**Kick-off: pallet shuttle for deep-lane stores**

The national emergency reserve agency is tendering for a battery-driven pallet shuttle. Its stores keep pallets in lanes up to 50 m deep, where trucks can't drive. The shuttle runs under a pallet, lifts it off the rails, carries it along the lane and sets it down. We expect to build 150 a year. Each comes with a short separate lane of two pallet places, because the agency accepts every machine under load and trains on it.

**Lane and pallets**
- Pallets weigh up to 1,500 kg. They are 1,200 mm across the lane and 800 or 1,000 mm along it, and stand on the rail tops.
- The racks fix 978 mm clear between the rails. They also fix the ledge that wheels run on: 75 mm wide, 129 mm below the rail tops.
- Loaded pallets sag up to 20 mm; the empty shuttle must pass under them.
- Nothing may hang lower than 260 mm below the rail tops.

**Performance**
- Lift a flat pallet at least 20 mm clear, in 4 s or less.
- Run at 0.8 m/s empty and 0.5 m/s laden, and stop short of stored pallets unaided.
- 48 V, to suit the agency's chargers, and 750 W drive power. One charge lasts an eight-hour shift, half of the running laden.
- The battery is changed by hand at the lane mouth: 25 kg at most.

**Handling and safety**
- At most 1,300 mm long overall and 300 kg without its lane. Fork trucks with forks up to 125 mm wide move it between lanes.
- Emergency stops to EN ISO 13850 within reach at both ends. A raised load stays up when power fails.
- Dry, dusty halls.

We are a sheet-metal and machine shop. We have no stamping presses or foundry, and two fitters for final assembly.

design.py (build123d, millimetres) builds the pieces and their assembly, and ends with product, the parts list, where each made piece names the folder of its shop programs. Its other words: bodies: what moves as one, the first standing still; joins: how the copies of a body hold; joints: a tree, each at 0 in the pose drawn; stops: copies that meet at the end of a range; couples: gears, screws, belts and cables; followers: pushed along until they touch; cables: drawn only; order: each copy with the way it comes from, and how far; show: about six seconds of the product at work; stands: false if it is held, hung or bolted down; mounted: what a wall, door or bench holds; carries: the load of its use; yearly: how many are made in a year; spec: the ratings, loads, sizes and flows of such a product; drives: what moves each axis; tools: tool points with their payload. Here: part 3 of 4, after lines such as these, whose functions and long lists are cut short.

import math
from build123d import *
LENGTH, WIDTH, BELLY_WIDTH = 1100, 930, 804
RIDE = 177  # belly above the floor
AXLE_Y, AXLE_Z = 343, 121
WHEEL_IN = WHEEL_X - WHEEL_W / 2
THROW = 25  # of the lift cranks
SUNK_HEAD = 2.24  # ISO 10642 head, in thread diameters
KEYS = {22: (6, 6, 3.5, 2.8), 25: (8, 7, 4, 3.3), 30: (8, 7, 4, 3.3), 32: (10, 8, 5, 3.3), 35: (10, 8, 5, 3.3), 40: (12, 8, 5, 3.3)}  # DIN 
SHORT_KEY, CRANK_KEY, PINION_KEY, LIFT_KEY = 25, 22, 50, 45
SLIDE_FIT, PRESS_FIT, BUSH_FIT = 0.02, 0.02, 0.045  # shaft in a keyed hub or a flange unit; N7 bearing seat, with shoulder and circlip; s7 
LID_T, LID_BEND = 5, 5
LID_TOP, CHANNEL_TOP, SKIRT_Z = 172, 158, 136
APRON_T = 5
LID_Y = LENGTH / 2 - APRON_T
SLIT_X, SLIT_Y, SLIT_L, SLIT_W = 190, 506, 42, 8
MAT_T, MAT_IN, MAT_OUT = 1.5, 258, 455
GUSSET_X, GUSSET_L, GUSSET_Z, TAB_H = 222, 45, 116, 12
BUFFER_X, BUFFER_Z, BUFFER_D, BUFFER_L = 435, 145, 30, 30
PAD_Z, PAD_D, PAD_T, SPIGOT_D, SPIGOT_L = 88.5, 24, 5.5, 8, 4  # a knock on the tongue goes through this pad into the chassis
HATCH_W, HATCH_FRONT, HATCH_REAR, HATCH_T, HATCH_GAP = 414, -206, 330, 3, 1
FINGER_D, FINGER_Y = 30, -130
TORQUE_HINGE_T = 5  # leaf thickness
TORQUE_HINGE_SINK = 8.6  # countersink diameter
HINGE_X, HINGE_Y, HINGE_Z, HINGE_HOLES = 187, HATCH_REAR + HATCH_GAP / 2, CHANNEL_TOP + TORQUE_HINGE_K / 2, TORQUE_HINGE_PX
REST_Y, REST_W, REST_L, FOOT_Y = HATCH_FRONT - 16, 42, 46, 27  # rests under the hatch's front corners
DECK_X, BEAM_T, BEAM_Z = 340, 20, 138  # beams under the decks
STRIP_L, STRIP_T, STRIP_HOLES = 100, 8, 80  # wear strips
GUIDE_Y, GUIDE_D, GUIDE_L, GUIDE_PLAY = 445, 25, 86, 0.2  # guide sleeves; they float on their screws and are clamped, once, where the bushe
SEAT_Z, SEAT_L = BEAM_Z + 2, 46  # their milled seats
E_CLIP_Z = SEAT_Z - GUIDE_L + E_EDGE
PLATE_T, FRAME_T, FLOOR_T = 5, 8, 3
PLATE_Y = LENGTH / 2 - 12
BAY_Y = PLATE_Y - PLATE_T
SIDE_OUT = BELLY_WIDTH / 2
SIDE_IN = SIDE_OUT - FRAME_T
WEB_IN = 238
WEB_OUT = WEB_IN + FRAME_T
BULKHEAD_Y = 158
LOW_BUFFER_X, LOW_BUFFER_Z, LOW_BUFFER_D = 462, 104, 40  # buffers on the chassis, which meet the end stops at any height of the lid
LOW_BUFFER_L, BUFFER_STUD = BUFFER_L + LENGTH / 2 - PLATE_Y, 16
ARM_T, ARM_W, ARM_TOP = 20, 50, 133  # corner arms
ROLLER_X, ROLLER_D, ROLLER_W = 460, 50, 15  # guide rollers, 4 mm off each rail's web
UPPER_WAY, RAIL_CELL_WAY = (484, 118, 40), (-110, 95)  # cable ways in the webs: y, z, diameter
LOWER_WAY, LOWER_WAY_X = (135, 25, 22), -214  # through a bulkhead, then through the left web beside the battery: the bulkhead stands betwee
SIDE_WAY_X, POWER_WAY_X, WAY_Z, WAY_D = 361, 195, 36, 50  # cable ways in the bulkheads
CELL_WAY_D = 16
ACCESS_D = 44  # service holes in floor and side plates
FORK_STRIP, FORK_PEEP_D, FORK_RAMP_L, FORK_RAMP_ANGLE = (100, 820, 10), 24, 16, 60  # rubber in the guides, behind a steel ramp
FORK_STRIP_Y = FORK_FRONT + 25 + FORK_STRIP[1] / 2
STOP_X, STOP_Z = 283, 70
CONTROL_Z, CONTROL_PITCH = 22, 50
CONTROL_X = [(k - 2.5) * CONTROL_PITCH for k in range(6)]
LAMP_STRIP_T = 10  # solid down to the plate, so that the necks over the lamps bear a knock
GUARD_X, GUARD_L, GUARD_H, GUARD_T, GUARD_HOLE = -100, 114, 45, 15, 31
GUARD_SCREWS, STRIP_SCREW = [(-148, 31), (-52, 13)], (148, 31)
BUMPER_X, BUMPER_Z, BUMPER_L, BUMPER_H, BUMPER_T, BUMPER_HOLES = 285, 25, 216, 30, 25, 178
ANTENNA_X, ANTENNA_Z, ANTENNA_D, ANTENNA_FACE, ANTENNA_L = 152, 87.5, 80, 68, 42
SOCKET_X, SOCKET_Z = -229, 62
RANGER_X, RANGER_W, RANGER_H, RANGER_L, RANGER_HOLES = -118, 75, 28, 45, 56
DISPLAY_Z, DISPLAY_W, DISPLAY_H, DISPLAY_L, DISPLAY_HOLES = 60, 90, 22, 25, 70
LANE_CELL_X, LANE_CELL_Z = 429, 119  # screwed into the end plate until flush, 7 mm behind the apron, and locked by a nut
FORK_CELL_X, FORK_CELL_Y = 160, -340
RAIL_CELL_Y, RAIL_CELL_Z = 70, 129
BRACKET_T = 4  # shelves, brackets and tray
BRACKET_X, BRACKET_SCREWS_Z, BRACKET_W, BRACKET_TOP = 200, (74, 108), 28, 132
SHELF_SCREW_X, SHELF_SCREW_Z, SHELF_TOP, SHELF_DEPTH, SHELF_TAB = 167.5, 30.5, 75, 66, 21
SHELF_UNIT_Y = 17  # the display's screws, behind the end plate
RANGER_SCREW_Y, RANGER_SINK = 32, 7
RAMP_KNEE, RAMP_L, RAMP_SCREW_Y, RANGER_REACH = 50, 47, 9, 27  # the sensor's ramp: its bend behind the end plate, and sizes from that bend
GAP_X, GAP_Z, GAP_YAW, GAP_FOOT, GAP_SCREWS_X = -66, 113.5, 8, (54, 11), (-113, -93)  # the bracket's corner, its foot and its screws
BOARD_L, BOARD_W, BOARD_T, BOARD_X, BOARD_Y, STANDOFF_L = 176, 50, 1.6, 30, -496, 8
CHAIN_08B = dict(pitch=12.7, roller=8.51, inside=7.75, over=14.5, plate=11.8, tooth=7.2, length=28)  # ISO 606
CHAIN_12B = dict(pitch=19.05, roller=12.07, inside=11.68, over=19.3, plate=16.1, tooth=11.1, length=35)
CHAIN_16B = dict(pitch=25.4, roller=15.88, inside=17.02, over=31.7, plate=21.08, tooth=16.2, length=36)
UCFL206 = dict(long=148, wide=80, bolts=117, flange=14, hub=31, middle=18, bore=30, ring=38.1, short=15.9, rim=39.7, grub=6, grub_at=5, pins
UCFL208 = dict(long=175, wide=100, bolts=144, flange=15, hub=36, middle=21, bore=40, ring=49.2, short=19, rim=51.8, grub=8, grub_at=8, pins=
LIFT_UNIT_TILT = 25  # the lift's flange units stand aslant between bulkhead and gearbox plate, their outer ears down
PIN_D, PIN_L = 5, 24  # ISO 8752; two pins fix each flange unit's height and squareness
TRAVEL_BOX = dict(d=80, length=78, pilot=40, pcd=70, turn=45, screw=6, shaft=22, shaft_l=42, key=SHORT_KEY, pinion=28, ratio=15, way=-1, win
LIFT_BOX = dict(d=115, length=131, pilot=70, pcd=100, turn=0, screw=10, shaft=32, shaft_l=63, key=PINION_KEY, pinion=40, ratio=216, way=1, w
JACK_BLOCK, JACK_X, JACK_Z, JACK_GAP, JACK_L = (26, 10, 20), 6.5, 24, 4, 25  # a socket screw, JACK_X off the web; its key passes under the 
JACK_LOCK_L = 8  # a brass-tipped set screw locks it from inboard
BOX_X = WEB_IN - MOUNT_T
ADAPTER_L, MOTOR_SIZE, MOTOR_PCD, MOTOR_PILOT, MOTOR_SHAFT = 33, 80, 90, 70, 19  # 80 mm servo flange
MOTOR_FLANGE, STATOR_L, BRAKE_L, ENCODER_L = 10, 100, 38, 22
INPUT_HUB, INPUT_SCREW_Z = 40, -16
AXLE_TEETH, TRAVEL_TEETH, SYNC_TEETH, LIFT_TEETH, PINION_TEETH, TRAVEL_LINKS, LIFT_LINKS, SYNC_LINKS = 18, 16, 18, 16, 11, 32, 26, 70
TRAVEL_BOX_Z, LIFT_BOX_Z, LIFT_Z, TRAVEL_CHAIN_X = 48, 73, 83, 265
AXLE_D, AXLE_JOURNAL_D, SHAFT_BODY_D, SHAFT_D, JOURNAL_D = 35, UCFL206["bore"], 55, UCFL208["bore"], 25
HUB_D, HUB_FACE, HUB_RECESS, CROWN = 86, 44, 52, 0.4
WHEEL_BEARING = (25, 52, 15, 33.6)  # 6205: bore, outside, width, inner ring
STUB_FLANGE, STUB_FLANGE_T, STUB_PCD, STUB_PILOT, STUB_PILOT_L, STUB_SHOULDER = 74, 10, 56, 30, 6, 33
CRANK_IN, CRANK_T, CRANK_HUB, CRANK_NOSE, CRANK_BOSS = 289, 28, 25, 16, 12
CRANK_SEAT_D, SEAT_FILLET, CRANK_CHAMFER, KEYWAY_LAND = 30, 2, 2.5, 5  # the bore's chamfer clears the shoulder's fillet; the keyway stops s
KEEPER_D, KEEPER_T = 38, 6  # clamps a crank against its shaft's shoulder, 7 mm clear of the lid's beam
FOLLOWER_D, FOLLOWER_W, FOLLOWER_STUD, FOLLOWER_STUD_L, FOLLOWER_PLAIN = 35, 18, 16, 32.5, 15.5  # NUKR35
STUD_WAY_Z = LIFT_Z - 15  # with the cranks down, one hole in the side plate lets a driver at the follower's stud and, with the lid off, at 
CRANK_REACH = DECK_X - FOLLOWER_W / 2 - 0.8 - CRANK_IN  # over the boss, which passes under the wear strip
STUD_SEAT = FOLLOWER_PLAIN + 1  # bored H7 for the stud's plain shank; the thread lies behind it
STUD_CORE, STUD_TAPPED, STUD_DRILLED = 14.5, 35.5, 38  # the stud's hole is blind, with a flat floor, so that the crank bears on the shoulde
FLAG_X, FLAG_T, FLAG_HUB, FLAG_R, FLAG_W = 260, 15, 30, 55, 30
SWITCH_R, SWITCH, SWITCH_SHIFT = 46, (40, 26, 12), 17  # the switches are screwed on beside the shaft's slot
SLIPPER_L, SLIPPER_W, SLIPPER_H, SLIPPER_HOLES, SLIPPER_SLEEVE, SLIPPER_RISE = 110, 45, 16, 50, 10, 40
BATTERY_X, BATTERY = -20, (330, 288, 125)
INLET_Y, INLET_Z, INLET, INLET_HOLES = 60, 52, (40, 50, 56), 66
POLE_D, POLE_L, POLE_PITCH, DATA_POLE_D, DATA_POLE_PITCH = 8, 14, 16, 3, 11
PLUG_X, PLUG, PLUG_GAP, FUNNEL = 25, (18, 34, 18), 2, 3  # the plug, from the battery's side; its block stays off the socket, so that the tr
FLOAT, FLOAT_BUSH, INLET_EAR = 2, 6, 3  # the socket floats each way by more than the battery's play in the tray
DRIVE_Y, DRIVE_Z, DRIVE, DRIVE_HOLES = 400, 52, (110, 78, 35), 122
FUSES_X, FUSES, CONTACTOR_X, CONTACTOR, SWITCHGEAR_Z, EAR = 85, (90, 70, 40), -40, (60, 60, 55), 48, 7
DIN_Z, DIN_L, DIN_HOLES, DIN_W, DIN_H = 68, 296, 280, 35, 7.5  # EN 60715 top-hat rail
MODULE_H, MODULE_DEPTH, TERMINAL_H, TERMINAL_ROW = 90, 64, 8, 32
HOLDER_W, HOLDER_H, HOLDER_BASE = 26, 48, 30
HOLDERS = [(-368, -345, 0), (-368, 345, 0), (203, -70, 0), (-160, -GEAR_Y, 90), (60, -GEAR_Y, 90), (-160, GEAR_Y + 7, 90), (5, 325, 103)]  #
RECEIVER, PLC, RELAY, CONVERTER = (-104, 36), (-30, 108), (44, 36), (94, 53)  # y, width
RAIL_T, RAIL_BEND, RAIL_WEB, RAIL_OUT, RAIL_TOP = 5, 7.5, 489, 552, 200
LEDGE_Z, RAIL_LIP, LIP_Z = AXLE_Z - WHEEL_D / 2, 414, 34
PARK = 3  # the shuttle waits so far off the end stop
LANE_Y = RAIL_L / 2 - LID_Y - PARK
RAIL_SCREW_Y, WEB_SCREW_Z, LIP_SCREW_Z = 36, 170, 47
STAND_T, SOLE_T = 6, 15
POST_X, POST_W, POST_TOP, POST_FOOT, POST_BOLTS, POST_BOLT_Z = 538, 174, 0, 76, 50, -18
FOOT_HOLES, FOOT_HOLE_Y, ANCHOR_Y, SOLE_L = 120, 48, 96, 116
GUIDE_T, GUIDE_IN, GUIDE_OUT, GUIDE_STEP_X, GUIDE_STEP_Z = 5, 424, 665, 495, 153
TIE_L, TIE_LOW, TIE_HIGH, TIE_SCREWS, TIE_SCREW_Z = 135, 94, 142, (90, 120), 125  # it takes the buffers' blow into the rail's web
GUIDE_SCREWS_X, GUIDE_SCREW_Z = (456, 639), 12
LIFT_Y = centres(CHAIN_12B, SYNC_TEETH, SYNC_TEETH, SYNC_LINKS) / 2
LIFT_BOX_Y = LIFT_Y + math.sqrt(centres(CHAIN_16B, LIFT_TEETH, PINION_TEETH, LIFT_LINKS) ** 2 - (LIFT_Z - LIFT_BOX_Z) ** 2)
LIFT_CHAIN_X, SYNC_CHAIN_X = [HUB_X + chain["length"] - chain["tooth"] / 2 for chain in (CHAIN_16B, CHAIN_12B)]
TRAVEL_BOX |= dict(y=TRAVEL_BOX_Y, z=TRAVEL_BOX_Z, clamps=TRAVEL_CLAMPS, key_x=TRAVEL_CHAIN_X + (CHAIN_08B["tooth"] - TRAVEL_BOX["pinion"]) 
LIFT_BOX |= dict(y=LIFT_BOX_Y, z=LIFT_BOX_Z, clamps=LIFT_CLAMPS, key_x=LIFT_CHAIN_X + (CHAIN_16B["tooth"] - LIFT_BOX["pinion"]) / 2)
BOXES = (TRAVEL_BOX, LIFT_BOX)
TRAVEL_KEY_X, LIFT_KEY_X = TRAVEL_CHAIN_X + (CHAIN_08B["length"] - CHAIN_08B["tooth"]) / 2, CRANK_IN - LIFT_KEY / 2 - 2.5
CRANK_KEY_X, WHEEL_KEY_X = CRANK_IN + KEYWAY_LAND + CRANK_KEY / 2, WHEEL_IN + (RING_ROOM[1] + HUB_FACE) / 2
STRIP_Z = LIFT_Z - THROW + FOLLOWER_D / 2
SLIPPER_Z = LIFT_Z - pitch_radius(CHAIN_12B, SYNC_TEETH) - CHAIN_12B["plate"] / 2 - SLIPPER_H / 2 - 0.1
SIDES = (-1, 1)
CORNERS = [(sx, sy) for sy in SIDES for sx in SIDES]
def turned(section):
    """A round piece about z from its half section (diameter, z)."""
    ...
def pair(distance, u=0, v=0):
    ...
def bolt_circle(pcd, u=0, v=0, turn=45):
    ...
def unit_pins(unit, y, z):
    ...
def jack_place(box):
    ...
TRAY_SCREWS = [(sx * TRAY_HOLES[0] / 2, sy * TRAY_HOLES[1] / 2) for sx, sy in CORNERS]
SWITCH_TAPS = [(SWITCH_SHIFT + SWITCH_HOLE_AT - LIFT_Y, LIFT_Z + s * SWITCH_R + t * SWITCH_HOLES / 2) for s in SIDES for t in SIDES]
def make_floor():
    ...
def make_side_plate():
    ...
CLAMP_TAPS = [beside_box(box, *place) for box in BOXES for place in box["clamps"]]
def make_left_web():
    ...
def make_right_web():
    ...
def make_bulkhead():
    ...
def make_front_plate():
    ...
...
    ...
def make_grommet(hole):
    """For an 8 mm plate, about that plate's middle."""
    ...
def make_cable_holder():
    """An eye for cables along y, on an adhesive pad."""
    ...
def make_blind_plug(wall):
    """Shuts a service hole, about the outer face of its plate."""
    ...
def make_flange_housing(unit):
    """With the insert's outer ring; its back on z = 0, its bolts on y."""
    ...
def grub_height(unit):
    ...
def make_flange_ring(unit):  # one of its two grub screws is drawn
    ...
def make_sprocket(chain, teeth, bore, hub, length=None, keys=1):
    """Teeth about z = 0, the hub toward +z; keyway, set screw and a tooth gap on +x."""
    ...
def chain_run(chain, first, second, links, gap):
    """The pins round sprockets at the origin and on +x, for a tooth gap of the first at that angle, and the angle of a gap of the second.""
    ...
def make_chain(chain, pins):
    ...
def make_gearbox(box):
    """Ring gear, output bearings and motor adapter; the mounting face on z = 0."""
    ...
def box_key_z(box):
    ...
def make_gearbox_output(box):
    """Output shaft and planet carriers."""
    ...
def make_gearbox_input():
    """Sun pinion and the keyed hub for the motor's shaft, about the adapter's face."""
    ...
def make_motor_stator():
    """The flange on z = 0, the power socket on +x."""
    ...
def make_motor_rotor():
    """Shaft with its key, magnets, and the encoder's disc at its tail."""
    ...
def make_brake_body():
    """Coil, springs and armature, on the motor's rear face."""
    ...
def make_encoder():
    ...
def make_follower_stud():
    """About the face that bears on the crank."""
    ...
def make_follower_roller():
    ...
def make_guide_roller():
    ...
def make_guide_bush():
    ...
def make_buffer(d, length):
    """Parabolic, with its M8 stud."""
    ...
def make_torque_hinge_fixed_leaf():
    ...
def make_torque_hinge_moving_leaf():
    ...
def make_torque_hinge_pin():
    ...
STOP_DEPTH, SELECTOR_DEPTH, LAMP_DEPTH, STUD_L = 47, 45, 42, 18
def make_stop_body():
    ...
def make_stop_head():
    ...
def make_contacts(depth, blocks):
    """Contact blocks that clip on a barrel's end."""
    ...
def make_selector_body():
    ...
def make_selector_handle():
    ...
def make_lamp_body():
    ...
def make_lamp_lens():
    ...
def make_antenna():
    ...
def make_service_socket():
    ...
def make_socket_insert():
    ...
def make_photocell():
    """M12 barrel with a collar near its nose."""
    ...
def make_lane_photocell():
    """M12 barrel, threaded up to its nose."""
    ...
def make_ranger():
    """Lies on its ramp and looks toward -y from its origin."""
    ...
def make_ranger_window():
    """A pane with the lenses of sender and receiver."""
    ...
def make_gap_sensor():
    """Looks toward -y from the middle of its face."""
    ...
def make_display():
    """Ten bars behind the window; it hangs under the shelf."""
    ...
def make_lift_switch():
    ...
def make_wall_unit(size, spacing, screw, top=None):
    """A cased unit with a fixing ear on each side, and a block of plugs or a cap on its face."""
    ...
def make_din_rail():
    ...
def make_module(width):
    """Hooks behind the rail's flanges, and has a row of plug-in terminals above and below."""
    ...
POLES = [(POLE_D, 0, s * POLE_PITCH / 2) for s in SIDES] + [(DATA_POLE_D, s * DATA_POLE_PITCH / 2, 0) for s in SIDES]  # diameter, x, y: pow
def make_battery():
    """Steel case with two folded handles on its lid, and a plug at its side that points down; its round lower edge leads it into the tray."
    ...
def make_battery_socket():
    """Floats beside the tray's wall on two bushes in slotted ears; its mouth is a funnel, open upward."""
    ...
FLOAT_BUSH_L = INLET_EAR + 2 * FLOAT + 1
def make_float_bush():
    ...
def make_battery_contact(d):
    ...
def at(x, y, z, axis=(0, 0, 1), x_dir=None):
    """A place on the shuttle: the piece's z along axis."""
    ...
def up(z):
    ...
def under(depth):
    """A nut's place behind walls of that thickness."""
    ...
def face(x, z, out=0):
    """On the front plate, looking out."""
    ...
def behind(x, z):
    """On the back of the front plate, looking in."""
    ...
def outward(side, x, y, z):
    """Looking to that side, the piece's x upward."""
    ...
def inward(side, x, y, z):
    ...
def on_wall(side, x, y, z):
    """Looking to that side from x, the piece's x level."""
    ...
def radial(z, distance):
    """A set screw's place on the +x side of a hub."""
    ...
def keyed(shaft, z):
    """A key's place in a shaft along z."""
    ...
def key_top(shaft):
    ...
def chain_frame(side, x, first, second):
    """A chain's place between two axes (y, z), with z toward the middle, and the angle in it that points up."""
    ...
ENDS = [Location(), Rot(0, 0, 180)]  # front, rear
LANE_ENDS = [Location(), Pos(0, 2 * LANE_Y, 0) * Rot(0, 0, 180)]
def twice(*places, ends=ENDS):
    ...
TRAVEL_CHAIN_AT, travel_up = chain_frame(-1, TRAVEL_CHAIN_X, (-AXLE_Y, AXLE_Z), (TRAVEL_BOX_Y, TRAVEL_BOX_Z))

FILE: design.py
LIFT_CHAIN_AT, lift_up = chain_frame(-1, LIFT_CHAIN_X, (LIFT_Y, LIFT_Z), (LIFT_BOX_Y, LIFT_BOX_Z))
SYNC_CHAIN_AT, sync_up = chain_frame(1, SYNC_CHAIN_X, (-LIFT_Y, LIFT_Z), (LIFT_Y, LIFT_Z))
TRAVEL_PINS, travel_gap = chain_run(CHAIN_08B, AXLE_TEETH, TRAVEL_TEETH, TRAVEL_LINKS, travel_up)
LIFT_PINS, lift_gap = chain_run(CHAIN_16B, LIFT_TEETH, PINION_TEETH, LIFT_LINKS, lift_up)
SYNC_PINS, _ = chain_run(CHAIN_12B, SYNC_TEETH, SYNC_TEETH, SYNC_LINKS, sync_up)
TRAVEL_PHASE = Rot(0, 0, (travel_gap - travel_up) % (360 / TRAVEL_TEETH))  # the pinions stand as their chains have them
LIFT_PHASE = Rot(0, 0, (lift_gap - lift_up) % (360 / PINION_TEETH))
TRAVEL_BOX_AT, LIFT_BOX_AT = [inward(-1, BOX_X, box["y"], box["z"]) for box in BOXES]
MOTORS = [TRAVEL_BOX_AT * up(TRAVEL_BOX["length"] + ADAPTER_L), LIFT_BOX_AT * up(LIFT_BOX["length"] + ADAPTER_L)]
SPROCKETS = {"Axle sprocket": (CHAIN_08B, AXLE_TEETH, AXLE_D, 56), "Travel pinion": (CHAIN_08B, TRAVEL_TEETH, TRAVEL_BOX["shaft"], 50), "Lift pinion": (CHAIN_16B, PINION_TEETH, LIFT_BOX["shaft"], 61),
             "Lift sprocket": (CHAIN_16B, LIFT_TEETH, SHAFT_D, 80), "Timing sprocket": (CHAIN_12B, SYNC_TEETH, SHAFT_D, 80)}  # chain, teeth, bore, hub
RAMP_AT = at(RANGER_X, RAMP_KNEE - BAY_Y, SHELF_TOP - BRACKET_T)
SELECTOR_TURN = Rot(0, 0, -90)  # the selectors lie on their sides, so that both terminals of a contact block stand clear of the floor
GAP_AT = at(GAP_X, -BAY_Y, GAP_Z)
APRON_Y = -LENGTH / 2
RAIL_END = -LID_Y - PARK
GEAR_X = -(WEB_OUT + MODULE_DEPTH + TERMINAL_H)  # the terminals of the control gear

if __name__ == "__main__":
    side_plate, bulkhead, corner_arm, apron, gusset, deck_beam = make_side_plate(), make_bulkhead(), make_corner_arm(), make_apron(), make_gusset(), make_deck_beam()
    hatch_rest, wear_strip, guide_sleeve, rubbing_pad, fork_strip = make_hatch_rest(), make_wear_strip(), make_guide_sleeve(), make_rubbing_pad(), make_fork_strip()
    drive_hub, idler_hub, tyre, idler_stub, lift_shaft, crank = make_drive_hub(), make_idler_hub(), make_tyre(), make_idler_stub(), make_lift_shaft(), make_crank()
    bumper, shelf, bracket, board = make_bumper(), make_sensor_shelf(), make_photocell_bracket(), make_junction_board()
    end_post, middle_post, sole_plate = make_end_post(), make_middle_post(), make_sole_plate()
    left_head, right_head, left_guide, right_guide = make_left_rail_head(), make_right_rail_head(), make_left_entry_guide(), make_right_entry_guide()
    lamp_lens, photocell, m12_nut, ring_nut = make_lamp_lens(), make_photocell(), hexagon(17, 4, 12), make_ring(22, 29, 5)

    def each(piece, places):
        return [place * piece for place in places]

    lane_posts = twice(*[at(s * POST_X, RAIL_END + STAND_T, SOLE_T - RIDE) for s in SIDES], ends=LANE_ENDS)
    middle_posts = [at(s * (RAIL_WEB + RAIL_T + STAND_T), LANE_Y, SOLE_T - RIDE, x_dir=(0, s, 0)) for s in SIDES]
    post_bolts = twice(*[at(x, RAIL_END, z, (0, -1, 0)) for s in SIDES for x, z in pair(POST_BOLTS, s * POST_X, POST_BOLT_Z)], ends=LANE_ENDS)
    rail_screws = twice(*[inward(s, x, RAIL_END + RAIL_SCREW_Y, z) for s in SIDES for x, z in ((RAIL_WEB, WEB_SCREW_Z), (RAIL_LIP, LIP_SCREW_Z))], ends=LANE_ENDS)
    rail_screws += [inward(s, RAIL_WEB, y, z) for s in SIDES for y, z in pair(FOOT_HOLES, LANE_Y, WEB_SCREW_Z)]
    rail_screws += twice(*[inward(s, RAIL_WEB, RAIL_END + y, TIE_SCREW_Z) for s in SIDES for y in TIE_SCREWS], ends=LANE_ENDS)
    entry_screws = twice(*[at(s * x, RAIL_END - GUIDE_T, GUIDE_SCREW_Z, (0, -1, 0)) for s in SIDES for x in GUIDE_SCREWS_X], ends=LANE_ENDS)

    arms = [at(sx * DECK_X, sy * GUIDE_Y, ARM_TOP, x_dir=(sx, 0, 0)) for sx, sy in CORNERS]
    rollers = [at(sx * ROLLER_X, sy * GUIDE_Y, ARM_TOP - ARM_T, (0, 0, -1)) for sx, sy in CORNERS]
    sleeves = [at(sx * DECK_X, sy * GUIDE_Y, SEAT_Z - GUIDE_L, (0, 0, -1)) for sx, sy in CORNERS]
    strips = [at(sx * DECK_X, sy * LIFT_Y, STRIP_Z, (0, 0, -1)) for sx, sy in CORNERS]
    buffers = twice(*[at(s * BUFFER_X, APRON_Y, BUFFER_Z, (0, -1, 0)) for s in SIDES])
    tongues = twice(at(0, APRON_Y, PAD_Z, (0, -1, 0)))
    hinges, proud = [at(s * HINGE_X, HINGE_Y, CHANNEL_TOP) for s in SIDES], (SUNK_HEAD * 4 - TORQUE_HINGE_SINK) / 2
    hinge_screws = [hinge * Pos(x, y) for way in SIDES for hinge in hinges for x, y in pair(HINGE_HOLES, v=way * HINGE_HOLES / 2)]
    rests = [at(s * HINGE_X, REST_Y, CHANNEL_TOP - LID_T) for s in SIDES]

    axle_at = outward(-1, 0, -AXLE_Y, AXLE_Z)
    axle_units = [outward(s, SIDE_OUT, -AXLE_Y, AXLE_Z) for s in SIDES]
    lift_rings = [inward(sx, WEB_IN, sy * LIFT_Y, LIFT_Z) for sx, sy in CORNERS]
    lift_units = [place * Rot(0, 0, sx * sy * LIFT_UNIT_TILT) for place, (sx, sy) in zip(lift_rings, CORNERS)]
    axle_bolts = [place * Pos(0, s * UCFL206["bolts"] / 2, UCFL206["flange"]) for place in axle_units for s in SIDES]
    lift_bolts = [place * Pos(0, s * UCFL208["bolts"] / 2) * under(FRAME_T) for place in lift_units for s in SIDES]
    unit_nuts = [place * under(FRAME_T + unit["flange"]) for unit, places in ((UCFL206, axle_bolts), (UCFL208, lift_bolts)) for place in places]
    pins = [place * Pos(z, y) * under(FRAME_T) for unit, places in ((UCFL206, axle_units), (UCFL208, lift_units)) for place in places for y, z in unit_pins(unit, 0, 0)]
    wheels = [outward(sx, WHEEL_IN, sy * AXLE_Y, AXLE_Z) for sx, sy in CORNERS]
    stubs = [outward(s, SIDE_OUT, AXLE_Y, AXLE_Z) for s in SIDES]
    bearings = [wheel * up(HUB_SHOULDER + k * WHEEL_BEARING[2]) for wheel in wheels[2:] for k in range(2)]
    shafts = [outward(1, 0, s * LIFT_Y, LIFT_Z) for s in SIDES]
    cranks = [outward(sx, CRANK_IN, sy * LIFT_Y, LIFT_Z) for sx, sy in CORNERS]
    followers = [place * Pos(-THROW, 0, CRANK_REACH) for place in cranks]
    flag_at = outward(-1, FLAG_X, -LIFT_Y, LIFT_Z)
    axle_sprocket_at = outward(-1, TRAVEL_CHAIN_X, -AXLE_Y, AXLE_Z)
    travel_pinion_at = TRAVEL_BOX_AT * up(BOX_X - TRAVEL_CHAIN_X) * TRAVEL_PHASE
    lift_pinion_at = LIFT_BOX_AT * up(BOX_X - LIFT_CHAIN_X) * LIFT_PHASE
    lift_sprocket_at = inward(-1, LIFT_CHAIN_X, LIFT_Y, LIFT_Z)
    sync_sprockets = [inward(1, SYNC_CHAIN_X, s * LIFT_Y, LIFT_Z) for s in SIDES]
    hub_screws = [place * radial(chain["length"] / 2, key_top(bore) + 8) for places, (chain, _, bore, _) in zip(
        ([axle_sprocket_at], [travel_pinion_at], [lift_pinion_at], [lift_sprocket_at], sync_sprockets), SPROCKETS.values()) for place in places]
    hub_screws += [place * radial(INPUT_SCREW_Z, INPUT_HUB / 2) for place in MOTORS]
    mounts = [at(-WEB_IN, box["y"], box["z"], (1, 0, 0), (0, box["way"], 0)) for box in BOXES]
    travel_box_screws, lift_box_screws = [[place * Pos(x, y) * under(0) for x, y in box_screws(box)] for place, box in zip(mounts, BOXES)]
    clamps = [inward(-1, BOX_X, y, z) for y, z in CLAMP_TAPS]
    jacks = [at(JACK_X - WEB_IN, *jack_place(box), (0, -box["way"], 0), (0, 0, 1)) for box in BOXES]
    slipper_screws = [outward(1, WEB_OUT + SLIPPER_W, y, z) for y, z in pair(SLIPPER_HOLES, v=SLIPPER_Z)]
    slipper_nuts = [place * under(SLIPPER_W + FRAME_T) for place in slipper_screws]
    switches = [on_wall(-1, -WEB_OUT, SWITCH_SHIFT - LIFT_Y, LIFT_Z + s * SWITCH_R) for s in SIDES]

    stops = twice(*[face(s * STOP_X, STOP_Z) for s in SIDES])
    controls = [face(x, CONTROL_Z) for x in CONTROL_X]
    bumpers = twice(*[face(s * BUMPER_X, BUMPER_Z) for s in SIDES])
    bumper_screws = [place * Pos(x, y, BUMPER_T) for place in bumpers for x, y in pair(BUMPER_HOLES)]
    ramps, rangers = twice(RAMP_AT), twice(RAMP_AT * ON_RAMP)
    boards = twice(at(BOARD_X, BOARD_Y, SHELF_TOP))
    board_posts = [place * Pos(x, y) for place in boards for x, y in BOARD_POSTS]
    lane_cells = twice(*[face(s * LANE_CELL_X, LANE_CELL_Z) for s in SIDES])
    cells = [(place, BRACKET_T) for place in twice(*[at(s * BRACKET_X, -SLIT_Y, BRACKET_TOP) for s in SIDES])]
    cells += [(at(s * FORK_CELL_X, FORK_CELL_Y, 0, (0, 0, -1)), FLOOR_T) for s in SIDES]
    cells += [(outward(s, SIDE_OUT, -s * RAIL_CELL_Y, RAIL_CELL_Z), FRAME_T) for s in SIDES]
    plate_screws = twice(*[face(x, z) for x, z in pair(2 * SHELF_SCREW_X, v=SHELF_SCREW_Z) + [(s * BRACKET_X, z) for s in SIDES for z in BRACKET_SCREWS_Z]])

    drives = [on_wall(-1, WEB_IN, s * DRIVE_Y, DRIVE_Z) for s in SIDES]
    fuses_at, contactor_at = [at(x, BULKHEAD_Y + FRAME_T / 2, SWITCHGEAR_Z, (0, 1, 0)) for x in (FUSES_X, CONTACTOR_X)]
    inlet_at = on_wall(1, BATTERY_X + TRAY_X, INLET_Y, INLET_Z)
    inlet_screws = [inlet_at * Pos(x, y) for x, y in pair(INLET_HOLES)]
    poles = [at(BATTERY_X + BATTERY[0] / 2 + PLUG_X + x, INLET_Y + y, INLET_Z + INLET[2] / 2 - PLUG[2] - 1) for _, x, y in POLES]
    din_at = on_wall(-1, -WEB_OUT, 0, DIN_Z)
    gear_screws = [place * Pos(x, y, 5) for place, spacing in ((drives[0], DRIVE_HOLES), (drives[1], DRIVE_HOLES), (fuses_at, FUSES[0] + 2 * EAR), (contactor_at, CONTACTOR[0] + 2 * EAR)) for x, y in pair(spacing)]
    tray_screws = [at(BATTERY_X + x, y, 0, (0, 0, -1)) for x, y in TRAY_SCREWS]
    web_x = WEB_IN + FRAME_T / 2

    assembly = Compound(children=[
        *each(sole_plate, [place * up(-SOLE_T) for place in lane_posts + middle_posts]),  # Sole plate
        *each(end_post, lane_posts),  # End post
        *each(middle_post, middle_posts),  # Middle post
        *each(make_bolt(10, 20), [place * Pos(x, y, STAND_T) for place in lane_posts + middle_posts for x, y in pair(FOOT_HOLES, v=FOOT_HOLE_Y)]),  # Foot bolt
        *each(left_head, twice(at(-RAIL_WEB, RAIL_END, 0), ends=LANE_ENDS)),  # Left rail head
        *each(right_head, twice(at(RAIL_WEB, RAIL_END, 0), ends=LANE_ENDS)),  # Right rail head
        *each(make_bolt(10, 25), post_bolts),  # Post bolt
        *each(make_lock_nut(10), [place * under(2 * STAND_T) for place in post_bolts]),  # Post nut
        at(-RAIL_WEB, LANE_Y, 0) * make_slotted_rail(),  # Slotted rail-1
        LANE_ENDS[1] * at(-RAIL_WEB, LANE_Y, 0) * make_rail(),  # Rail-1
        *each(make_button_screw(8, 25), rail_screws),  # Rail screw
        *each(make_lock_nut(8), [place * under(RAIL_T + STAND_T) for place in rail_screws]),  # Rail nut
        *each(left_guide, twice(at(-RAIL_WEB, RAIL_END, 0), ends=LANE_ENDS)),  # Left entry guide
        *each(right_guide, twice(at(RAIL_WEB, RAIL_END, 0), ends=LANE_ENDS)),  # Right entry guide
        *each(make_guide_back(), twice(*[at(s * RAIL_WEB, RAIL_END - GUIDE_T / 2, 0, x_dir=(s, 0, 0)) for s in SIDES], ends=LANE_ENDS)),  # Guide back
        *each(make_guide_tie(), twice(*[at(s * (RAIL_WEB + RAIL_T + STAND_T / 2), RAIL_END, 0) for s in SIDES], ends=LANE_ENDS)),  # Guide tie
        *each(make_button_screw(10, 25), entry_screws),  # Entry guide screw
        *each(make_lock_nut(10), [place * under(GUIDE_T + STAND_T) for place in entry_screws]),  # Entry guide nut

        at(0, 0, 0) * make_floor(),  # Floor-1

        *each(side_plate, [at(s * (SIDE_IN + FRAME_T / 2), 0, 0) for s in SIDES]),  # Side plate
        at(-web_x, 0, 0) * make_left_web(),  # Left web-1
        at(web_x, 0, 0) * make_right_web(),  # Right web-1
        *each(bulkhead, [at(0, s * BULKHEAD_Y, 0) for s in SIDES]),  # Bulkhead
        at(0, -PLATE_Y, 0) * make_front_plate(),  # Front plate-1
        ENDS[1] * at(0, -PLATE_Y, 0) * make_rear_plate(),  # Rear plate-1
        *each(corner_arm, arms),  # Corner arm
        *each(make_buffer_strut(), [at(sx * LOW_BUFFER_X, sy * BAY_Y, LOW_BUFFER_Z, x_dir=(-sy, 0, 0)) for sx, sy in CORNERS]),  # Buffer strut
        *each(make_jack_block(), [at(JACK_X - WEB_IN, *jack_place(box)) for box in BOXES]),  # Jack block
        *each(make_fork_guide(), [at(s * FORK_CELL_X, 0, 0) for s in SIDES]),  # Fork guide
        *each(make_fork_ramp(), [at(s * FORK_CELL_X, FORK_STRIP_Y - FORK_STRIP[1] / 2, -FLOOR_T) for s in SIDES]),  # Fork ramp
        *each(fork_strip, [at(s * FORK_CELL_X, FORK_STRIP_Y, -FLOOR_T) for s in SIDES]),  # Fork strip
        *each(make_guide_bush(), arms),  # Guide bush
        *each(make_buffer(LOW_BUFFER_D, LOW_BUFFER_L), twice(*[face(s * LOW_BUFFER_X, LOW_BUFFER_Z) for s in SIDES])),  # Chassis buffer
        *each(make_grommet(UPPER_WAY[2]), [outward(sx, web_x, sy * UPPER_WAY[0], UPPER_WAY[1]) for sx, sy in CORNERS]),  # Upper grommet
        *each(make_grommet(LOWER_WAY[2]), [outward(-1, web_x, s * LOWER_WAY[0], LOWER_WAY[1]) for s in SIDES] + [at(LOWER_WAY_X, s * BULKHEAD_Y, LOWER_WAY[1], (0, 1, 0)) for s in SIDES]),  # Lower grommet
        *each(make_grommet(WAY_D), [at(x, s * BULKHEAD_Y, WAY_Z, (0, 1, 0)) for x in (-SIDE_WAY_X, POWER_WAY_X) for s in SIDES]),  # Bulkhead grommet
        *each(make_grommet(CELL_WAY_D), [outward(sx, SIDE_IN + FRAME_T / 2, sy * UPPER_WAY[0], LANE_CELL_Z) for sx, sy in CORNERS] + [outward(1, web_x, *RAIL_CELL_WAY)]),  # Side grommet
        *each(make_blind_plug(FLOOR_T), [at(sx * DECK_X, sy * GUIDE_Y, 0, (0, 0, -1)) for sx, sy in CORNERS]),  # Floor plug
        *each(make_blind_plug(FRAME_T), [outward(sx, SIDE_OUT, sy * y, z) for y, z in ((LIFT_Y, STUD_WAY_Z), (GUIDE_Y, E_CLIP_Z)) for sx, sy in CORNERS]),  # Side plug
        *each(make_cable_holder(), [at(x, y, FLOOR_T) * Rot(0, 0, turn) for x, y, turn in HOLDERS]),  # Cable holder

        *each(make_flange_housing(UCFL206), axle_units),  # Axle bearing housing
        *each(make_flange_ring(UCFL206), axle_units),  # Axle bearing ring
        *each(make_set_screw(6, 6), [place * radial(grub_height(UCFL206), (AXLE_JOURNAL_D - SLIDE_FIT) / 2 + 6) for place in axle_units]),  # Axle grub screw
        *each(make_flange_housing(UCFL208), lift_units),  # Lift bearing housing
        *each(make_flange_ring(UCFL208), lift_rings),  # Lift bearing ring
        *each(make_set_screw(8, 8), [place * radial(grub_height(UCFL208), (SHAFT_D - SLIDE_FIT) / 2 + 8) for place in lift_rings]),  # Lift grub screw
        *each(make_bolt(14, 45), axle_bolts + lift_bolts),  # Bearing bolt
        *each(make_lock_nut(14), unit_nuts),  # Bearing nut
        *each(make_spring_pin(), pins),  # Spring pin

        axle_at * make_drive_axle(),  # Drive axle-1
        *each(drive_hub, wheels[:2]),  # Drive hub
        *each(idler_hub, wheels[2:]),  # Idler hub
        *each(tyre, wheels[:2]),  # Drive tyre
        *each(tyre, wheels[2:]),  # Idler tyre
        *each(idler_stub, stubs),  # Idler stub
        *each(make_bolt(8, 20), [place * Pos(x, y, STUB_FLANGE_T) for place in stubs for x, y in bolt_circle(STUB_PCD)]),  # Stub bolt
        *each(make_ring(WHEEL_BEARING[0], WHEEL_BEARING[3], WHEEL_BEARING[2]), bearings),  # Wheel bearing inner ring
        *each(make_ring(WHEEL_BEARING[3] + 0.1, WHEEL_BEARING[1], WHEEL_BEARING[2]), bearings),  # Wheel bearing outer ring
        *each(make_circlip(), [place * up(HUB_FACE) for place in wheels[2:]]),  # Circlip
        *each(make_ring(10.5, 30, 2.5), [place * up(HUB_FACE) for place in wheels]),  # End washer
        *each(make_button_screw(10, 20), [place * up(HUB_FACE + 2.5) for place in wheels]),  # Wheel screw
        *each(make_guide_roller(), [place * up(2) for place in rollers]),  # Guide roller
        *each(make_ring(10, 17, ROLLER_W), [place * up(2) for place in rollers]),  # Guide roller core
        *each(make_ring(10.5, 20, 2), rollers),  # Washer M10
        *each(make_button_screw(10, 35), [place * up(2 + ROLLER_W) for place in rollers]),  # Roller screw

        TRAVEL_BOX_AT * make_gearbox(TRAVEL_BOX),  # Travel gearbox-1
        TRAVEL_BOX_AT * TRAVEL_PHASE * make_gearbox_output(TRAVEL_BOX),  # Travel gearbox output-1
        MOTORS[0] * make_gearbox_input(),  # Travel gearbox input-1
        LIFT_BOX_AT * make_gearbox(LIFT_BOX),  # Lift gearbox-1
        LIFT_BOX_AT * LIFT_PHASE * make_gearbox_output(LIFT_BOX),  # Lift gearbox output-1
        MOTORS[1] * make_gearbox_input(),  # Lift gearbox input-1
        *each(make_motor_stator(), MOTORS),  # Motor stator
        *each(make_motor_rotor(), MOTORS),  # Motor rotor
        *each(make_brake_body(), [place * up(STATOR_L) for place in MOTORS]),  # Motor brake
        *each(make_ring(14, 58, 6), [place * up(STATOR_L + 0.1) for place in MOTORS]),  # Brake disc
        *each(make_encoder(), [place * up(STATOR_L + BRAKE_L) for place in MOTORS]),  # Motor encoder
        *each(make_cap_screw(6, 20), [place * Pos(x, y, MOTOR_FLANGE) for place in MOTORS for x, y in bolt_circle(MOTOR_PCD)]),  # Motor screw
        mounts[0] * make_travel_gearbox_plate(),  # Travel gearbox plate-1
        mounts[1] * make_lift_gearbox_plate(),  # Lift gearbox plate-1
        *each(make_sunk_screw(6, 20), travel_box_screws),  # Travel gearbox screw
        *each(make_sunk_screw(10, 25), lift_box_screws),  # Lift gearbox screw
        *each(make_ring(8.4, 16, 1.6), clamps),  # Washer M8
        *each(make_bolt(8, 20), [place * up(1.6) for place in clamps]),  # Clamp bolt
        *each(make_cap_screw(6, JACK_L), [place * up(JACK_L - JACK_GAP - JACK_BLOCK[1] / 2) for place in jacks]),  # Jack screw
        *each(make_jack_lock_screw(), [at(JACK_X - WEB_IN + 3 + JACK_LOCK_L, *jack_place(box), (1, 0, 0)) for box in BOXES]),  # Jack lock screw
        axle_sprocket_at * make_sprocket(*SPROCKETS["Axle sprocket"]),  # Axle sprocket-1
        travel_pinion_at * make_sprocket(*SPROCKETS["Travel pinion"], TRAVEL_BOX["pinion"]),  # Travel pinion-1
        TRAVEL_CHAIN_AT * make_chain(CHAIN_08B, TRAVEL_PINS),  # Travel chain-1
        lift_pinion_at * make_sprocket(*SPROCKETS["Lift pinion"], LIFT_BOX["pinion"]),  # Lift pinion-1
        lift_sprocket_at * make_sprocket(*SPROCKETS["Lift sprocket"], keys=2),  # Lift sprocket-1
        LIFT_CHAIN_AT * make_chain(CHAIN_16B, LIFT_PINS),  # Lift chain-1
        *each(make_sprocket(*SPROCKETS["Timing sprocket"]), sync_sprockets),  # Timing sprocket
        SYNC_CHAIN_AT * make_chain(CHAIN_12B, SYNC_PINS),  # Timing chain-1
        at(WEB_OUT, 0, SLIPPER_Z) * make_chain_slipper(),  # Chain slipper-1
        *each(make_ring(6.4, SLIPPER_SLEEVE, SLIPPER_W), [place * up(-SLIPPER_W) for place in slipper_screws]),  # Slipper sleeve
        *each(make_ring(6.4, 12, 1.6), slipper_screws + slipper_nuts),  # Washer M6
        *each(make_cap_screw(6, 65), [place * up(1.6) for place in slipper_screws]),  # Slipper screw
        *each(make_lock_nut(6), [place * up(1.6) for place in slipper_nuts]),  # Slipper nut
        TRAVEL_BOX_AT * TRAVEL_PHASE * keyed(TRAVEL_BOX["shaft"], box_key_z(TRAVEL_BOX)) * make_key(TRAVEL_BOX["shaft"], SHORT_KEY),  # Key 6x25-1
        *each(make_key(CRANK_SEAT_D, CRANK_KEY, square_end=True), [place * keyed(CRANK_SEAT_D, CRANK_KEY_X - CRANK_IN) for place in cranks]),  # Key 8x22
        *each(make_key(JOURNAL_D, SHORT_KEY), [axle_at * keyed(JOURNAL_D, -s * WHEEL_KEY_X) for s in SIDES]),  # Key 8x25
        axle_at * keyed(AXLE_D, TRAVEL_KEY_X) * make_key(AXLE_D, SHORT_KEY),  # Key 10x25-1
        LIFT_BOX_AT * LIFT_PHASE * keyed(LIFT_BOX["shaft"], box_key_z(LIFT_BOX)) * make_key(LIFT_BOX["shaft"], PINION_KEY),  # Key 10x50-1
        *each(make_key(SHAFT_D, LIFT_KEY), [place * keyed(SHAFT_D, LIFT_KEY_X) for place in shafts] + [shafts[1] * turn * keyed(SHAFT_D, -LIFT_KEY_X) for turn in ENDS]),  # Key 12x45
        *each(make_set_screw(6, 8), hub_screws),  # Hub set screw

        *each(lift_shaft, shafts),  # Lift shaft
        *each(crank, cranks),  # Crank
        *each(make_crank_keeper(), [place * up(CRANK_T) for place in cranks]),  # Crank keeper
        *each(make_sunk_screw(8, 20), [place * up(CRANK_T + KEEPER_T) for place in cranks]),  # Keeper screw
        *each(make_follower_stud(), followers),  # Follower stud
        *each(make_follower_roller(), followers),  # Follower roller
        flag_at * make_switch_flag(),  # Switch flag-1
        flag_at * radial(FLAG_T / 2, SHAFT_D / 2 - KEYS[SHAFT_D][2] + 16) * make_set_screw(8, 16),  # Flag screw-1
        *each(make_lift_switch(), switches),  # Lift switch
        *each(make_cap_screw(3, 12), [outward(-1, WEB_OUT + SWITCH[2] - 4, y, z) for y, z in SWITCH_TAPS]),  # Switch screw

        at(0, 0, LID_TOP) * make_lid(),  # Lid-1
        *each(apron, twice(at(0, APRON_Y, LID_TOP))),  # Apron
        *each(gusset, twice(*[at(s * GUSSET_X, -LID_Y, GUSSET_Z) for s in SIDES])),  # Gusset
        *each(deck_beam, [at(s * DECK_X, 0, LID_TOP) for s in SIDES]),  # Deck beam
        ENDS[1] * at(MAT_IN, 0, LID_TOP) * make_left_mat(),  # Left mat-1
        at(MAT_IN, 0, LID_TOP) * make_right_mat(),  # Right mat-1
        *each(wear_strip, strips),  # Wear strip
        *each(make_sunk_screw(6, 16), [place * Pos(0, s * STRIP_HOLES / 2) for place in strips for s in SIDES]),  # Wear strip screw
        *each(guide_sleeve, [at(sx * DECK_X, sy * GUIDE_Y, SEAT_Z - GUIDE_L) for sx, sy in CORNERS]),  # Guide sleeve
        *each(make_cap_screw(10, 100), sleeves),  # Guide screw
        *each(make_e_clip(), [at(sx * DECK_X, sy * GUIDE_Y, E_CLIP_Z, x_dir=(sx, 0, 0)) for sx, sy in CORNERS]),  # Lid clip
        *each(rubbing_pad, twice(at(0, -LID_Y, PAD_Z, (0, 1, 0)))),  # Rubbing pad
        *each(make_ring(5.3, 15, 2), tongues),  # Pad washer
        *each(make_button_screw(5, 10), [place * up(2) for place in tongues]),  # Pad screw
        *each(make_buffer(BUFFER_D, BUFFER_L), buffers),  # Buffer
        *each(make_lock_nut(8), [place * under(APRON_T) for place in buffers] + [place * under(BUMPER_T + PLATE_T) for place in bumper_screws]),  # Nut M8
        at(0, HATCH_REAR, CHANNEL_TOP) * make_hatch(),  # Hatch-1
        at(0, FINGER_Y, CHANNEL_TOP - HATCH_T) * make_finger_cup(),  # Finger cup-1
        *each(make_torque_hinge_moving_leaf(), [place * Rot(0, 0, -90) for place in hinges]),  # Hinge moving leaf
        *each(make_torque_hinge_fixed_leaf(), [place * Rot(0, 0, -90) for place in hinges]),  # Hinge fixed leaf
        *each(make_torque_hinge_pin(), [place * Rot(0, 0, -90) for place in hinges]),  # Hinge pin
        *each(make_sunk_screw(4, 16), [place * up(TORQUE_HINGE_T + proud) for place in hinge_screws]),  # Hinge screw
        *each(make_lock_nut(4), [place * under(HATCH_T if k < 4 else LID_T) for k, place in enumerate(hinge_screws)]),  # Hinge nut
        *each(hatch_rest, rests),  # Hatch rest
        *each(make_button_screw(5, 10), [place * Pos(x, y, LID_T) for place in rests for x, y in pair(HINGE_HOLES)]),  # Rest screw
        *each(turned([(0, -2), (8.4, -2), (10, 0), (0, 0)]), [place * Pos(0, FOOT_Y) * Rot(180, 0, 0) for place in rests]),  # Hatch cushion

        *each(bumper, bumpers),  # Bumper
        *each(make_sunk_screw(8, 40), bumper_screws),  # Bumper screw
        *each(make_stop_body(), stops),  # Stop button body
        *each(make_stop_head(), stops),  # Stop button head
        *each(ring_nut, [place * up(-PLATE_T - 5) for place in stops]),  # Stop button nut
        *each(make_contacts(STOP_DEPTH, 2), stops),  # Stop button contacts
        *each(make_selector_body(), controls[:2]),  # Selector body
        *each(make_selector_handle(), [place * Rot(0, 0, -45) for place in controls[:2]]),  # Selector handle
        *each(ring_nut, [place * up(-PLATE_T - 5) for place in controls[:2]]),  # Selector nut
        *each(make_contacts(SELECTOR_DEPTH, 1), [place * SELECTOR_TURN for place in controls[:2]]),  # Selector contacts
        *each(make_lamp_body(), controls[2:]),  # Lamp body
        controls[2] * lamp_lens,  # Blue lens-1
        controls[3] * lamp_lens,  # Red lens-1
        controls[4] * lamp_lens,  # Green lens-1
        controls[5] * lamp_lens,  # Amber lens-1
        *each(ring_nut, [place * up(-PLATE_T - 5) for place in controls[2:]]),  # Lamp nut
        face(0, 0) * make_lamp_strip(),  # Lamp strip-1
        face(GUARD_X, CONTROL_Z, LAMP_STRIP_T) * make_selector_guard(),  # Selector guard-1
        *each(make_button_screw(4, 30), [face(x, z, LAMP_STRIP_T + GUARD_T) for x, z in GUARD_SCREWS]),  # Guard screw
        face(*STRIP_SCREW, LAMP_STRIP_T) * make_button_screw(4, 16),  # Strip screw-1
        face(ANTENNA_X, ANTENNA_Z) * make_antenna(),  # Antenna-1
        behind(ANTENNA_X, ANTENNA_Z) * m12_nut,  # Antenna nut-1
        face(SOCKET_X, SOCKET_Z) * make_service_socket(),  # Service socket-1
        face(SOCKET_X, SOCKET_Z) * make_socket_insert(),  # Service socket insert-1
        behind(SOCKET_X, SOCKET_Z) * Rot(0, 0, 30) * m12_nut,  # Service socket nut-1
        *each(shelf, twice(at(0, -BAY_Y, SHELF_TOP))),  # Sensor shelf
        *each(bracket, twice(*[at(s * BRACKET_X, -BAY_Y, BRACKET_TOP) for s in SIDES])),  # Photocell bracket
        *each(make_button_screw(4, 10), plate_screws),  # Plate screw
        *each(make_lane_photocell(), lane_cells),  # Lane photocell
        *each(m12_nut, [place * up(-PLATE_T - 4) for place in lane_cells]),  # Lane photocell nut
        *each(photocell, [place for place, _ in cells]),  # Photocell
        *each(m12_nut, [place * up(-wall - 4) for place, wall in cells]),  # Photocell nut
        *each(make_sensor_ramp(), ramps),  # Sensor ramp
        *each(make_ranger(), rangers),  # Distance sensor
        *each(make_ranger_window(), [place * Pos(0, 1.25, RANGER_H / 2) for place in rangers]),  # Distance sensor window
        *each(make_cap_screw(4, 25), [place * Pos(x, y, RANGER_H - RANGER_SINK) for place in rangers for x, y in pair(RANGER_HOLES, v=RANGER_SCREW_Y)]),  # Sensor screw

        *each(make_gap_sensor_bracket(), twice(GAP_AT)),  # Gap sensor bracket
        *each(make_button_screw(4, 10), twice(*[face(x, GAP_Z) for x in GAP_SCREWS_X])),  # Bracket screw
        *each(make_gap_sensor(), twice(*[GAP_AT * place for place in ON_WING])),  # Gap sensor
        *each(make_cap_screw(3, 16), twice(*[GAP_AT * place for place in GAP_SENSOR_SCREWS])),  # Gap sensor screw
        face(0, DISPLAY_Z - 1, -PLATE_T) * make_display(),  # Charge display-1
        *each(make_button_screw(4, 10), [at(x, y, SHELF_TOP) for x, y in pair(DISPLAY_HOLES, v=SHELF_UNIT_Y - BAY_Y)] + [place * Pos(x, y, BRACKET_T) for place in ramps for x, y in pair(RANGER_HOLES, v=RAMP_SCREW_Y)]),  # Screw M4x10
        *each(make_standoff(), board_posts),  # Standoff
        *each(board, [place * up(STANDOFF_L) for place in boards]),  # Junction board
        *each(make_button_screw(3, 6), [place * up(STANDOFF_L + BOARD_T) for place in board_posts]),  # Board screw

        at(BATTERY_X, 0, FLOOR_T) * make_battery_tray(),  # Battery tray-1
        *each(make_ring(5.3, 15, 1), tray_screws),  # Tray washer
        *each(make_button_screw(5, 8), [place * up(1) for place in tray_screws]),  # Tray screw
        *each(make_button_screw(5, 10), [din_at * Pos(x, y, 1) for x, y in pair(DIN_HOLES)]),  # Screw M5x10
        inlet_at * up(FLOAT) * make_battery_socket(),  # Battery socket-1
        *each(make_battery_contact(POLE_D), poles[:2]),  # Battery contact
        *each(make_battery_contact(DATA_POLE_D), poles[2:]),  # Data contact
        *each(make_float_bush(), inlet_screws),  # Float bush
        *each(make_button_screw(4, 12), [place * up(FLOAT_BUSH_L) for place in inlet_screws]),  # Socket screw
        at(BATTERY_X, 0, FLOOR_T + BRACKET_T) * make_battery(),  # Battery-1
        *each(make_wall_unit(DRIVE, DRIVE_HOLES, 5, (100, 66, 6)), drives),  # Servo drive
        fuses_at * make_wall_unit(FUSES, FUSES[0] + 2 * EAR, 5),  # Fuse block-1
        contactor_at * make_wall_unit(CONTACTOR, CONTACTOR[0] + 2 * EAR, 5),  # Contactor-1
        *each(make_cap_screw(5, 12), gear_screws),  # Screw M5x12
        din_at * make_din_rail(),  # Top hat rail-1
        on_wall(-1, -WEB_OUT, RECEIVER[0], DIN_Z) * make_module(RECEIVER[1]),  # Radio receiver-1
        on_wall(-1, -WEB_OUT, PLC[0], DIN_Z) * make_module(PLC[1]),  # Controller-1
        on_wall(-1, -WEB_OUT, RELAY[0], DIN_Z) * make_module(RELAY[1]),  # Safety relay-1
        on_wall(-1, -WEB_OUT, CONVERTER[0], DIN_Z) * make_module(CONVERTER[1]),  # Converter-1
    ])


# ================================================================ product
YELLOW, BLUE, ORANGE, BLACK, ZINC = "#e6b200 paint", "#16305c paint", "#d8431c paint", "#141414 plastic", "zinc steel"
S235, S355, C45 = "mild steel S235", "structural steel S355", "steel C45"
AXLE_UNIT, LIFT_UNIT = "two-bolt flange bearing, sealed, for a 30 mm shaft (UCFL206)", "two-bolt flange bearing, sealed, for a 40 mm shaft (UCFL208)"
TRAVEL_GEARING = "planetary gearbox 80 mm, 15:1, 110 N m, shaft 22 on taper roller bearings for 4 kN radial, sealed"
LIFT_GEARING = "planetary gearbox 115 mm, 216:1, 330 N m, shaft 32 on taper roller bearings for 8 kN radial, sealed"
SERVO = "servo motor 48 V 750 W, 3000 rpm, 2.4 N m, with 24 V spring brake and encoder"
STOP_BUTTON, SELECTOR = "emergency stop button for a 22.3 mm hole, 40 mm mushroom, turn to release, 2 NC, 10 A", "selector switch for a 22.3 mm hole, two maintained positions, 1 NO, 10 A"
LAMP, HINGE = "signal lamp 22 mm, LED, 24 V AC/DC, screw terminals", "torque hinge 40 x 40, left, 1.2 N m, for M4"
FOLLOWER, GUIDE_ROLLER = "cam follower NUKR35, crowned, sealed, stud M16 x 1.5", f"polyurethane guide roller {ROLLER_D} x {ROLLER_W} with sealed ball bearing, bore 10"
PHOTOCELL, RANGER = "laser photocell M12, class 1, diffuse, 24 V DC, PNP, with 2 m lead", "time-of-flight distance sensor 24 V DC, 10 m, 4-20 mA"
LANE_PHOTOCELL = "laser photocell M12 x 1, threaded to its nose, class 1, diffuse, 24 V DC, PNP, with 2 m lead"
ANTENNA, SOCKET = "puck antenna 2.4 GHz, 80 mm, stud M12 x 1, with coaxial lead", "panel socket M12, 5 poles, with a flat on its thread, for the service pendant"
BATTERY_SOCKET = "blind-mating battery socket 48 V 120 A, two power and two data poles, floating 2 mm on its bushes"
LAMP_COLOURS = {"Blue": "#1c5f9e", "Red": "#d01818", "Green": "#2fe07a", "Amber": "#e09a10"}


def made(name, material, finish, **more):
    return {name: {"folder": name.lower().replace(" ", "_"), "material": material, "finish": finish, **more}}


def unit(bought, material, finish, grams, *threads, **more):
    return {"bought": bought, "material": material, "finish": finish, "grams": grams, **({"threads": list(threads)} if threads else {}), **more}


def thread(d, pitch, start, end, male=False):
    ends = [list(p) if isinstance(p, tuple) else [0, 0, p] for p in (start, end)]
    return {"male": male, "d": d, "pitch": pitch, "from": ends[0], "to": ends[1]}


def gearbox_threads(box):
    top = box["length"] + ADAPTER_L
    return [thread(box["screw"], {6: 1, 10: 1.5}[box["screw"]], (x, y, 0), (x, y, 18)) for x, y in box_screws(box)] + [thread(6, 1, (x, y, top), (x, y, top - 14)) for x, y in bolt_circle(MOTOR_PCD)]


def grub_thread(bearing):
    return thread(bearing["grub"], {6: 1, 8: 1.25}[bearing["grub"]], (bearing["rim"] / 2, 0, grub_height(bearing)), (bearing["bore"] / 2, 0, grub_height(bearing)))


def sprocket(name, size, grams, keyways="keyway"):
    chain, teeth, bore, hub = SPROCKETS[name]
    z = chain["length"] / 2
    return {name: unit(f"sprocket {size}, {teeth} teeth, bore {bore}, {keyways} {KEYS[bore][0]}", C45, "blackened steel", grams, thread(6, 1, (hub / 2, 0, z), (bore / 2 + KEYS[bore][3], 0, z)))}


def grommet(hole, grams):
    return unit(f"rubber grommet for a {hole} mm hole, {hole} x {hole - 6}, {FRAME_T} mm panel", "rubber", "black rubber", grams, flexible=True)


def copies(name, *numbers):
    """All copies up to one number, or those of several."""
    return [f"{name}-{k}" for k in (range(1, numbers[0] + 1) if len(numbers) == 1 else numbers)]


def one(*names):
    return [f"{name}-1" for name in names]


RING_NUT_THREAD, M12_NUT_THREAD, INPUT_THREAD = thread(22, 1.5, 0, 5), thread(12, 1, 0, 4), thread(6, 1, (INPUT_HUB / 2, 0, INPUT_SCREW_Z), (12.3, 0, INPUT_SCREW_Z))
# Shafts, axle and cranks are quenched and tempered bar. Screws of M10 and M14 are class 10.9 or better, the others 8.8; the guide screws are tightened to 45 N m.
# The screws' nuts have nylon inserts; screws in tapped holes, set screws and follower studs go in with medium thread-locking adhesive.
PIECES = {
    **made("Sole plate", S235, ZINC), **made("End post", S235, BLUE), **made("Middle post", S235, BLUE), **made("Left rail head", S235, BLUE), **made("Right rail head", S235, BLUE),
    **made("Rail", S355, ZINC), **made("Slotted rail", S355, ZINC),
    **made("Left entry guide", S355, ORANGE), **made("Right entry guide", S355, ORANGE), **made("Guide back", S355, ORANGE), **made("Guide tie", S355, ORANGE),
    **made("Floor", S235, YELLOW), **made("Side plate", S355, YELLOW), **made("Left web", S355, YELLOW), **made("Right web", S355, YELLOW), **made("Bulkhead", S355, YELLOW),
    **made("Front plate", S235, YELLOW), **made("Rear plate", S235, YELLOW), **made("Corner arm", S355, YELLOW), **made("Buffer strut", S355, YELLOW), **made("Jack block", S235, YELLOW),
    **made("Fork guide", S235, YELLOW), **made("Fork ramp", S235, YELLOW), **made("Fork strip", "rubber NBR", "black rubber"),
    **made("Lid", S355, YELLOW), **made("Apron", S355, YELLOW), **made("Gusset", S355, YELLOW), **made("Deck beam", S355, YELLOW),  # the lid's sheet is S355MC; S235 would yield under a full pallet
    **made("Left mat", "rubber NBR", "black rubber"), **made("Right mat", "rubber NBR", "black rubber"),
    **made("Hatch", "aluminium 5052-H32", "#4a4e55 paint"), **made("Finger cup", "PA12", BLACK), **made("Hatch rest", S235, YELLOW), **made("Wear strip", "wear steel 450 HB", "blackened steel"),
    **made("Guide sleeve", C45, "blackened steel"), **made("Rubbing pad", "phosphor bronze", "bronze"),
    **made("Drive axle", "alloy steel 42CrMo4", "blackened steel"), **made("Drive hub", C45, ZINC), **made("Idler hub", C45, ZINC), **made("Idler stub", C45, "blackened steel"),
    **made("Drive tyre", "TPU", BLACK), **made("Idler tyre", "TPU", BLACK),  # TPU stands for cast polyurethane of 95 Shore A
    **made("Lift shaft", "alloy steel 42CrMo4", "blackened steel"), **made("Crank", "alloy steel 42CrMo4", "blackened steel", threads=[thread(FOLLOWER_STUD, 1.5, (-THROW, 0, CRANK_REACH - STUD_SEAT), (-THROW, 0, CRANK_REACH - STUD_TAPPED))]),
    **made("Crank keeper", S355, ZINC), **made("Travel gearbox plate", S235, ZINC), **made("Lift gearbox plate", S235, ZINC), **made("Switch flag", S235, ZINC), **made("Chain slipper", "HDPE", "#2f7d4f plastic"),
    **made("Bumper", "HDPE", BLACK), **made("Lamp strip", "aluminium 5052-H32", "#9a9c9e paint"), **made("Selector guard", "acrylic", "#b9bcc0 plastic"),
    **made("Sensor shelf", S235, ZINC), **made("Sensor ramp", S235, ZINC), **made("Gap sensor bracket", S235, ZINC), **made("Photocell bracket", S235, ZINC), **made("Battery tray", S235, ZINC), **made("Junction board", "FR4", "green plastic"),
    **{name: {"bought": size, **({"finish": ZINC} if size.startswith(("ISO7380", "ISO10642")) else {})} for size, names in {
        "ISO4017 M8x20": ["Stub bolt", "Clamp bolt"], "ISO4017 M10x20": ["Foot bolt"], "ISO4017 M10x25": ["Post bolt"], "ISO4017 M14x45": ["Bearing bolt"],
        "ISO10511 M4": ["Hinge nut"], "ISO7040 M6": ["Slipper nut"], "ISO7040 M8": ["Nut M8", "Rail nut"], "ISO7040 M10": ["Post nut", "Entry guide nut"], "ISO7040 M14": ["Bearing nut"],
        "ISO7089 M6": ["Washer M6"], "ISO7089 M8": ["Washer M8"], "ISO7089 M10": ["Washer M10"],
        "ISO7380 M3x6": ["Board screw"], "ISO7380 M4x10": ["Plate screw", "Screw M4x10", "Bracket screw"], "ISO7380 M4x12": ["Socket screw"], "ISO7380 M4x16": ["Strip screw"], "ISO7380 M4x30": ["Guard screw"],
        "ISO7380 M5x8": ["Tray screw"], "ISO7380 M5x10": ["Screw M5x10", "Rest screw", "Pad screw"], "ISO7380 M8x25": ["Rail screw"], "ISO7380 M10x25": ["Entry guide screw"], "ISO7380 M10x20": ["Wheel screw"], "ISO7380 M10x35": ["Roller screw"],
        "ISO4762 M3x12": ["Switch screw"], "ISO4762 M3x16": ["Gap sensor screw"], "ISO4762 M4x25": ["Sensor screw"], "ISO4762 M5x12": ["Screw M5x12"], "ISO4762 M6x20": ["Motor screw"], "ISO4762 M6x25": ["Jack screw"],
        "ISO4762 M6x65": ["Slipper screw"], "ISO4762 M10x100": ["Guide screw"],
        "ISO10642 M4x16": ["Hinge screw"], "ISO10642 M6x16": ["Wear strip screw"], "ISO10642 M6x20": ["Travel gearbox screw"], "ISO10642 M8x20": ["Keeper screw"], "ISO10642 M8x40": ["Bumper screw"],
        "ISO10642 M10x25": ["Lift gearbox screw"],
        "ISO4026 M6x6": ["Axle grub screw"], "ISO4026 M6x8": ["Hub set screw"], "ISO4026 M8x8": ["Lift grub screw"], "ISO4026 M8x16": ["Flag screw"],
        "BEARING 6205": ["Wheel bearing inner ring", "Wheel bearing outer ring"], "FOOT 10x2": ["Hatch cushion"]}.items() for name in names},
    **{f"Key {w}x{length}": unit(f"parallel key DIN6885 A {w} x {h} x {length}, steel C45", C45, "bright steel", grams) for w, h, length, grams in ((6, 6, 25, 6.7), (8, 7, 25, 10.2), (10, 8, 25, 14.4), (10, 8, 50, 30), (12, 8, 45, 32))},
    "Key 8x22": unit(f"parallel key DIN6885 AB 8 x 7 x {CRANK_KEY}, one end round, steel C45", C45, "bright steel", 9.3),
    "End washer": unit("large or penny washer ISO7093 M10, 30 x 2.5, zinc steel", "steel", ZINC, 12),
    "Tray washer": unit("large or penny washer ISO7093 M5, 15 x 1, zinc steel", "steel", ZINC, 1.2),
    "Jack lock screw": unit(f"brass-tipped grub screw M5 x {JACK_LOCK_L}", "steel", "blackened steel", 0.76, thread(5, 0.8, 1.2 - JACK_LOCK_L, 0, True)),
    "Circlip": unit("bore circlip DIN 472 52 x 2, groove 55 x 2.15", "spring steel", "blackened steel", 8.8, flexible=True),
    "Lid clip": unit("E-type shaft circlip DIN 6799 19, groove 19 x 1.8", "spring steel", "blackened steel", 6, flexible=True),
    "Spring pin": unit(f"slotted spring pin ISO 8752 {PIN_D} x {PIN_L}, heavy duty", "spring steel", "blackened steel", 2.2),
    "Pad washer": unit("heavy washer DIN 7349 M5, 15 x 2, zinc steel", "steel", ZINC, 2.4),
    "Slipper sleeve": unit(f"steel spacer sleeve 6.4 x {SLIPPER_SLEEVE} x {SLIPPER_W}", "steel", ZINC, 16),
    "Standoff": unit("brass hexagon standoff M3, 8 long, with a 6 mm stud", "brass", "brass", 1.8, thread(3, 0.5, 0, -6, True), thread(3, 0.5, STANDOFF_L, STANDOFF_L - 6)),
    "Guide bush": unit("flanged sintered bush 25 x 32 x 20, flange 39 x 3.5", "sintered bronze", "bronze", 50.4),
    "Upper grommet": grommet(UPPER_WAY[2], 9), "Lower grommet": grommet(LOWER_WAY[2], 4.5), "Bulkhead grommet": grommet(WAY_D, 12), "Side grommet": grommet(CELL_WAY_D, 2.5),
    **{name: unit(f"blind rubber grommet for a {ACCESS_D} mm hole, {wall} mm panel", "rubber", "black rubber", grams, flexible=True) for name, wall, grams in (("Floor plug", FLOOR_T, 8), ("Side plug", FRAME_T, 10))},
    "Cable holder": unit(f"self-adhesive cable holder {HOLDER_W} x {HOLDER_H}", "pa6", "white plastic", 4),
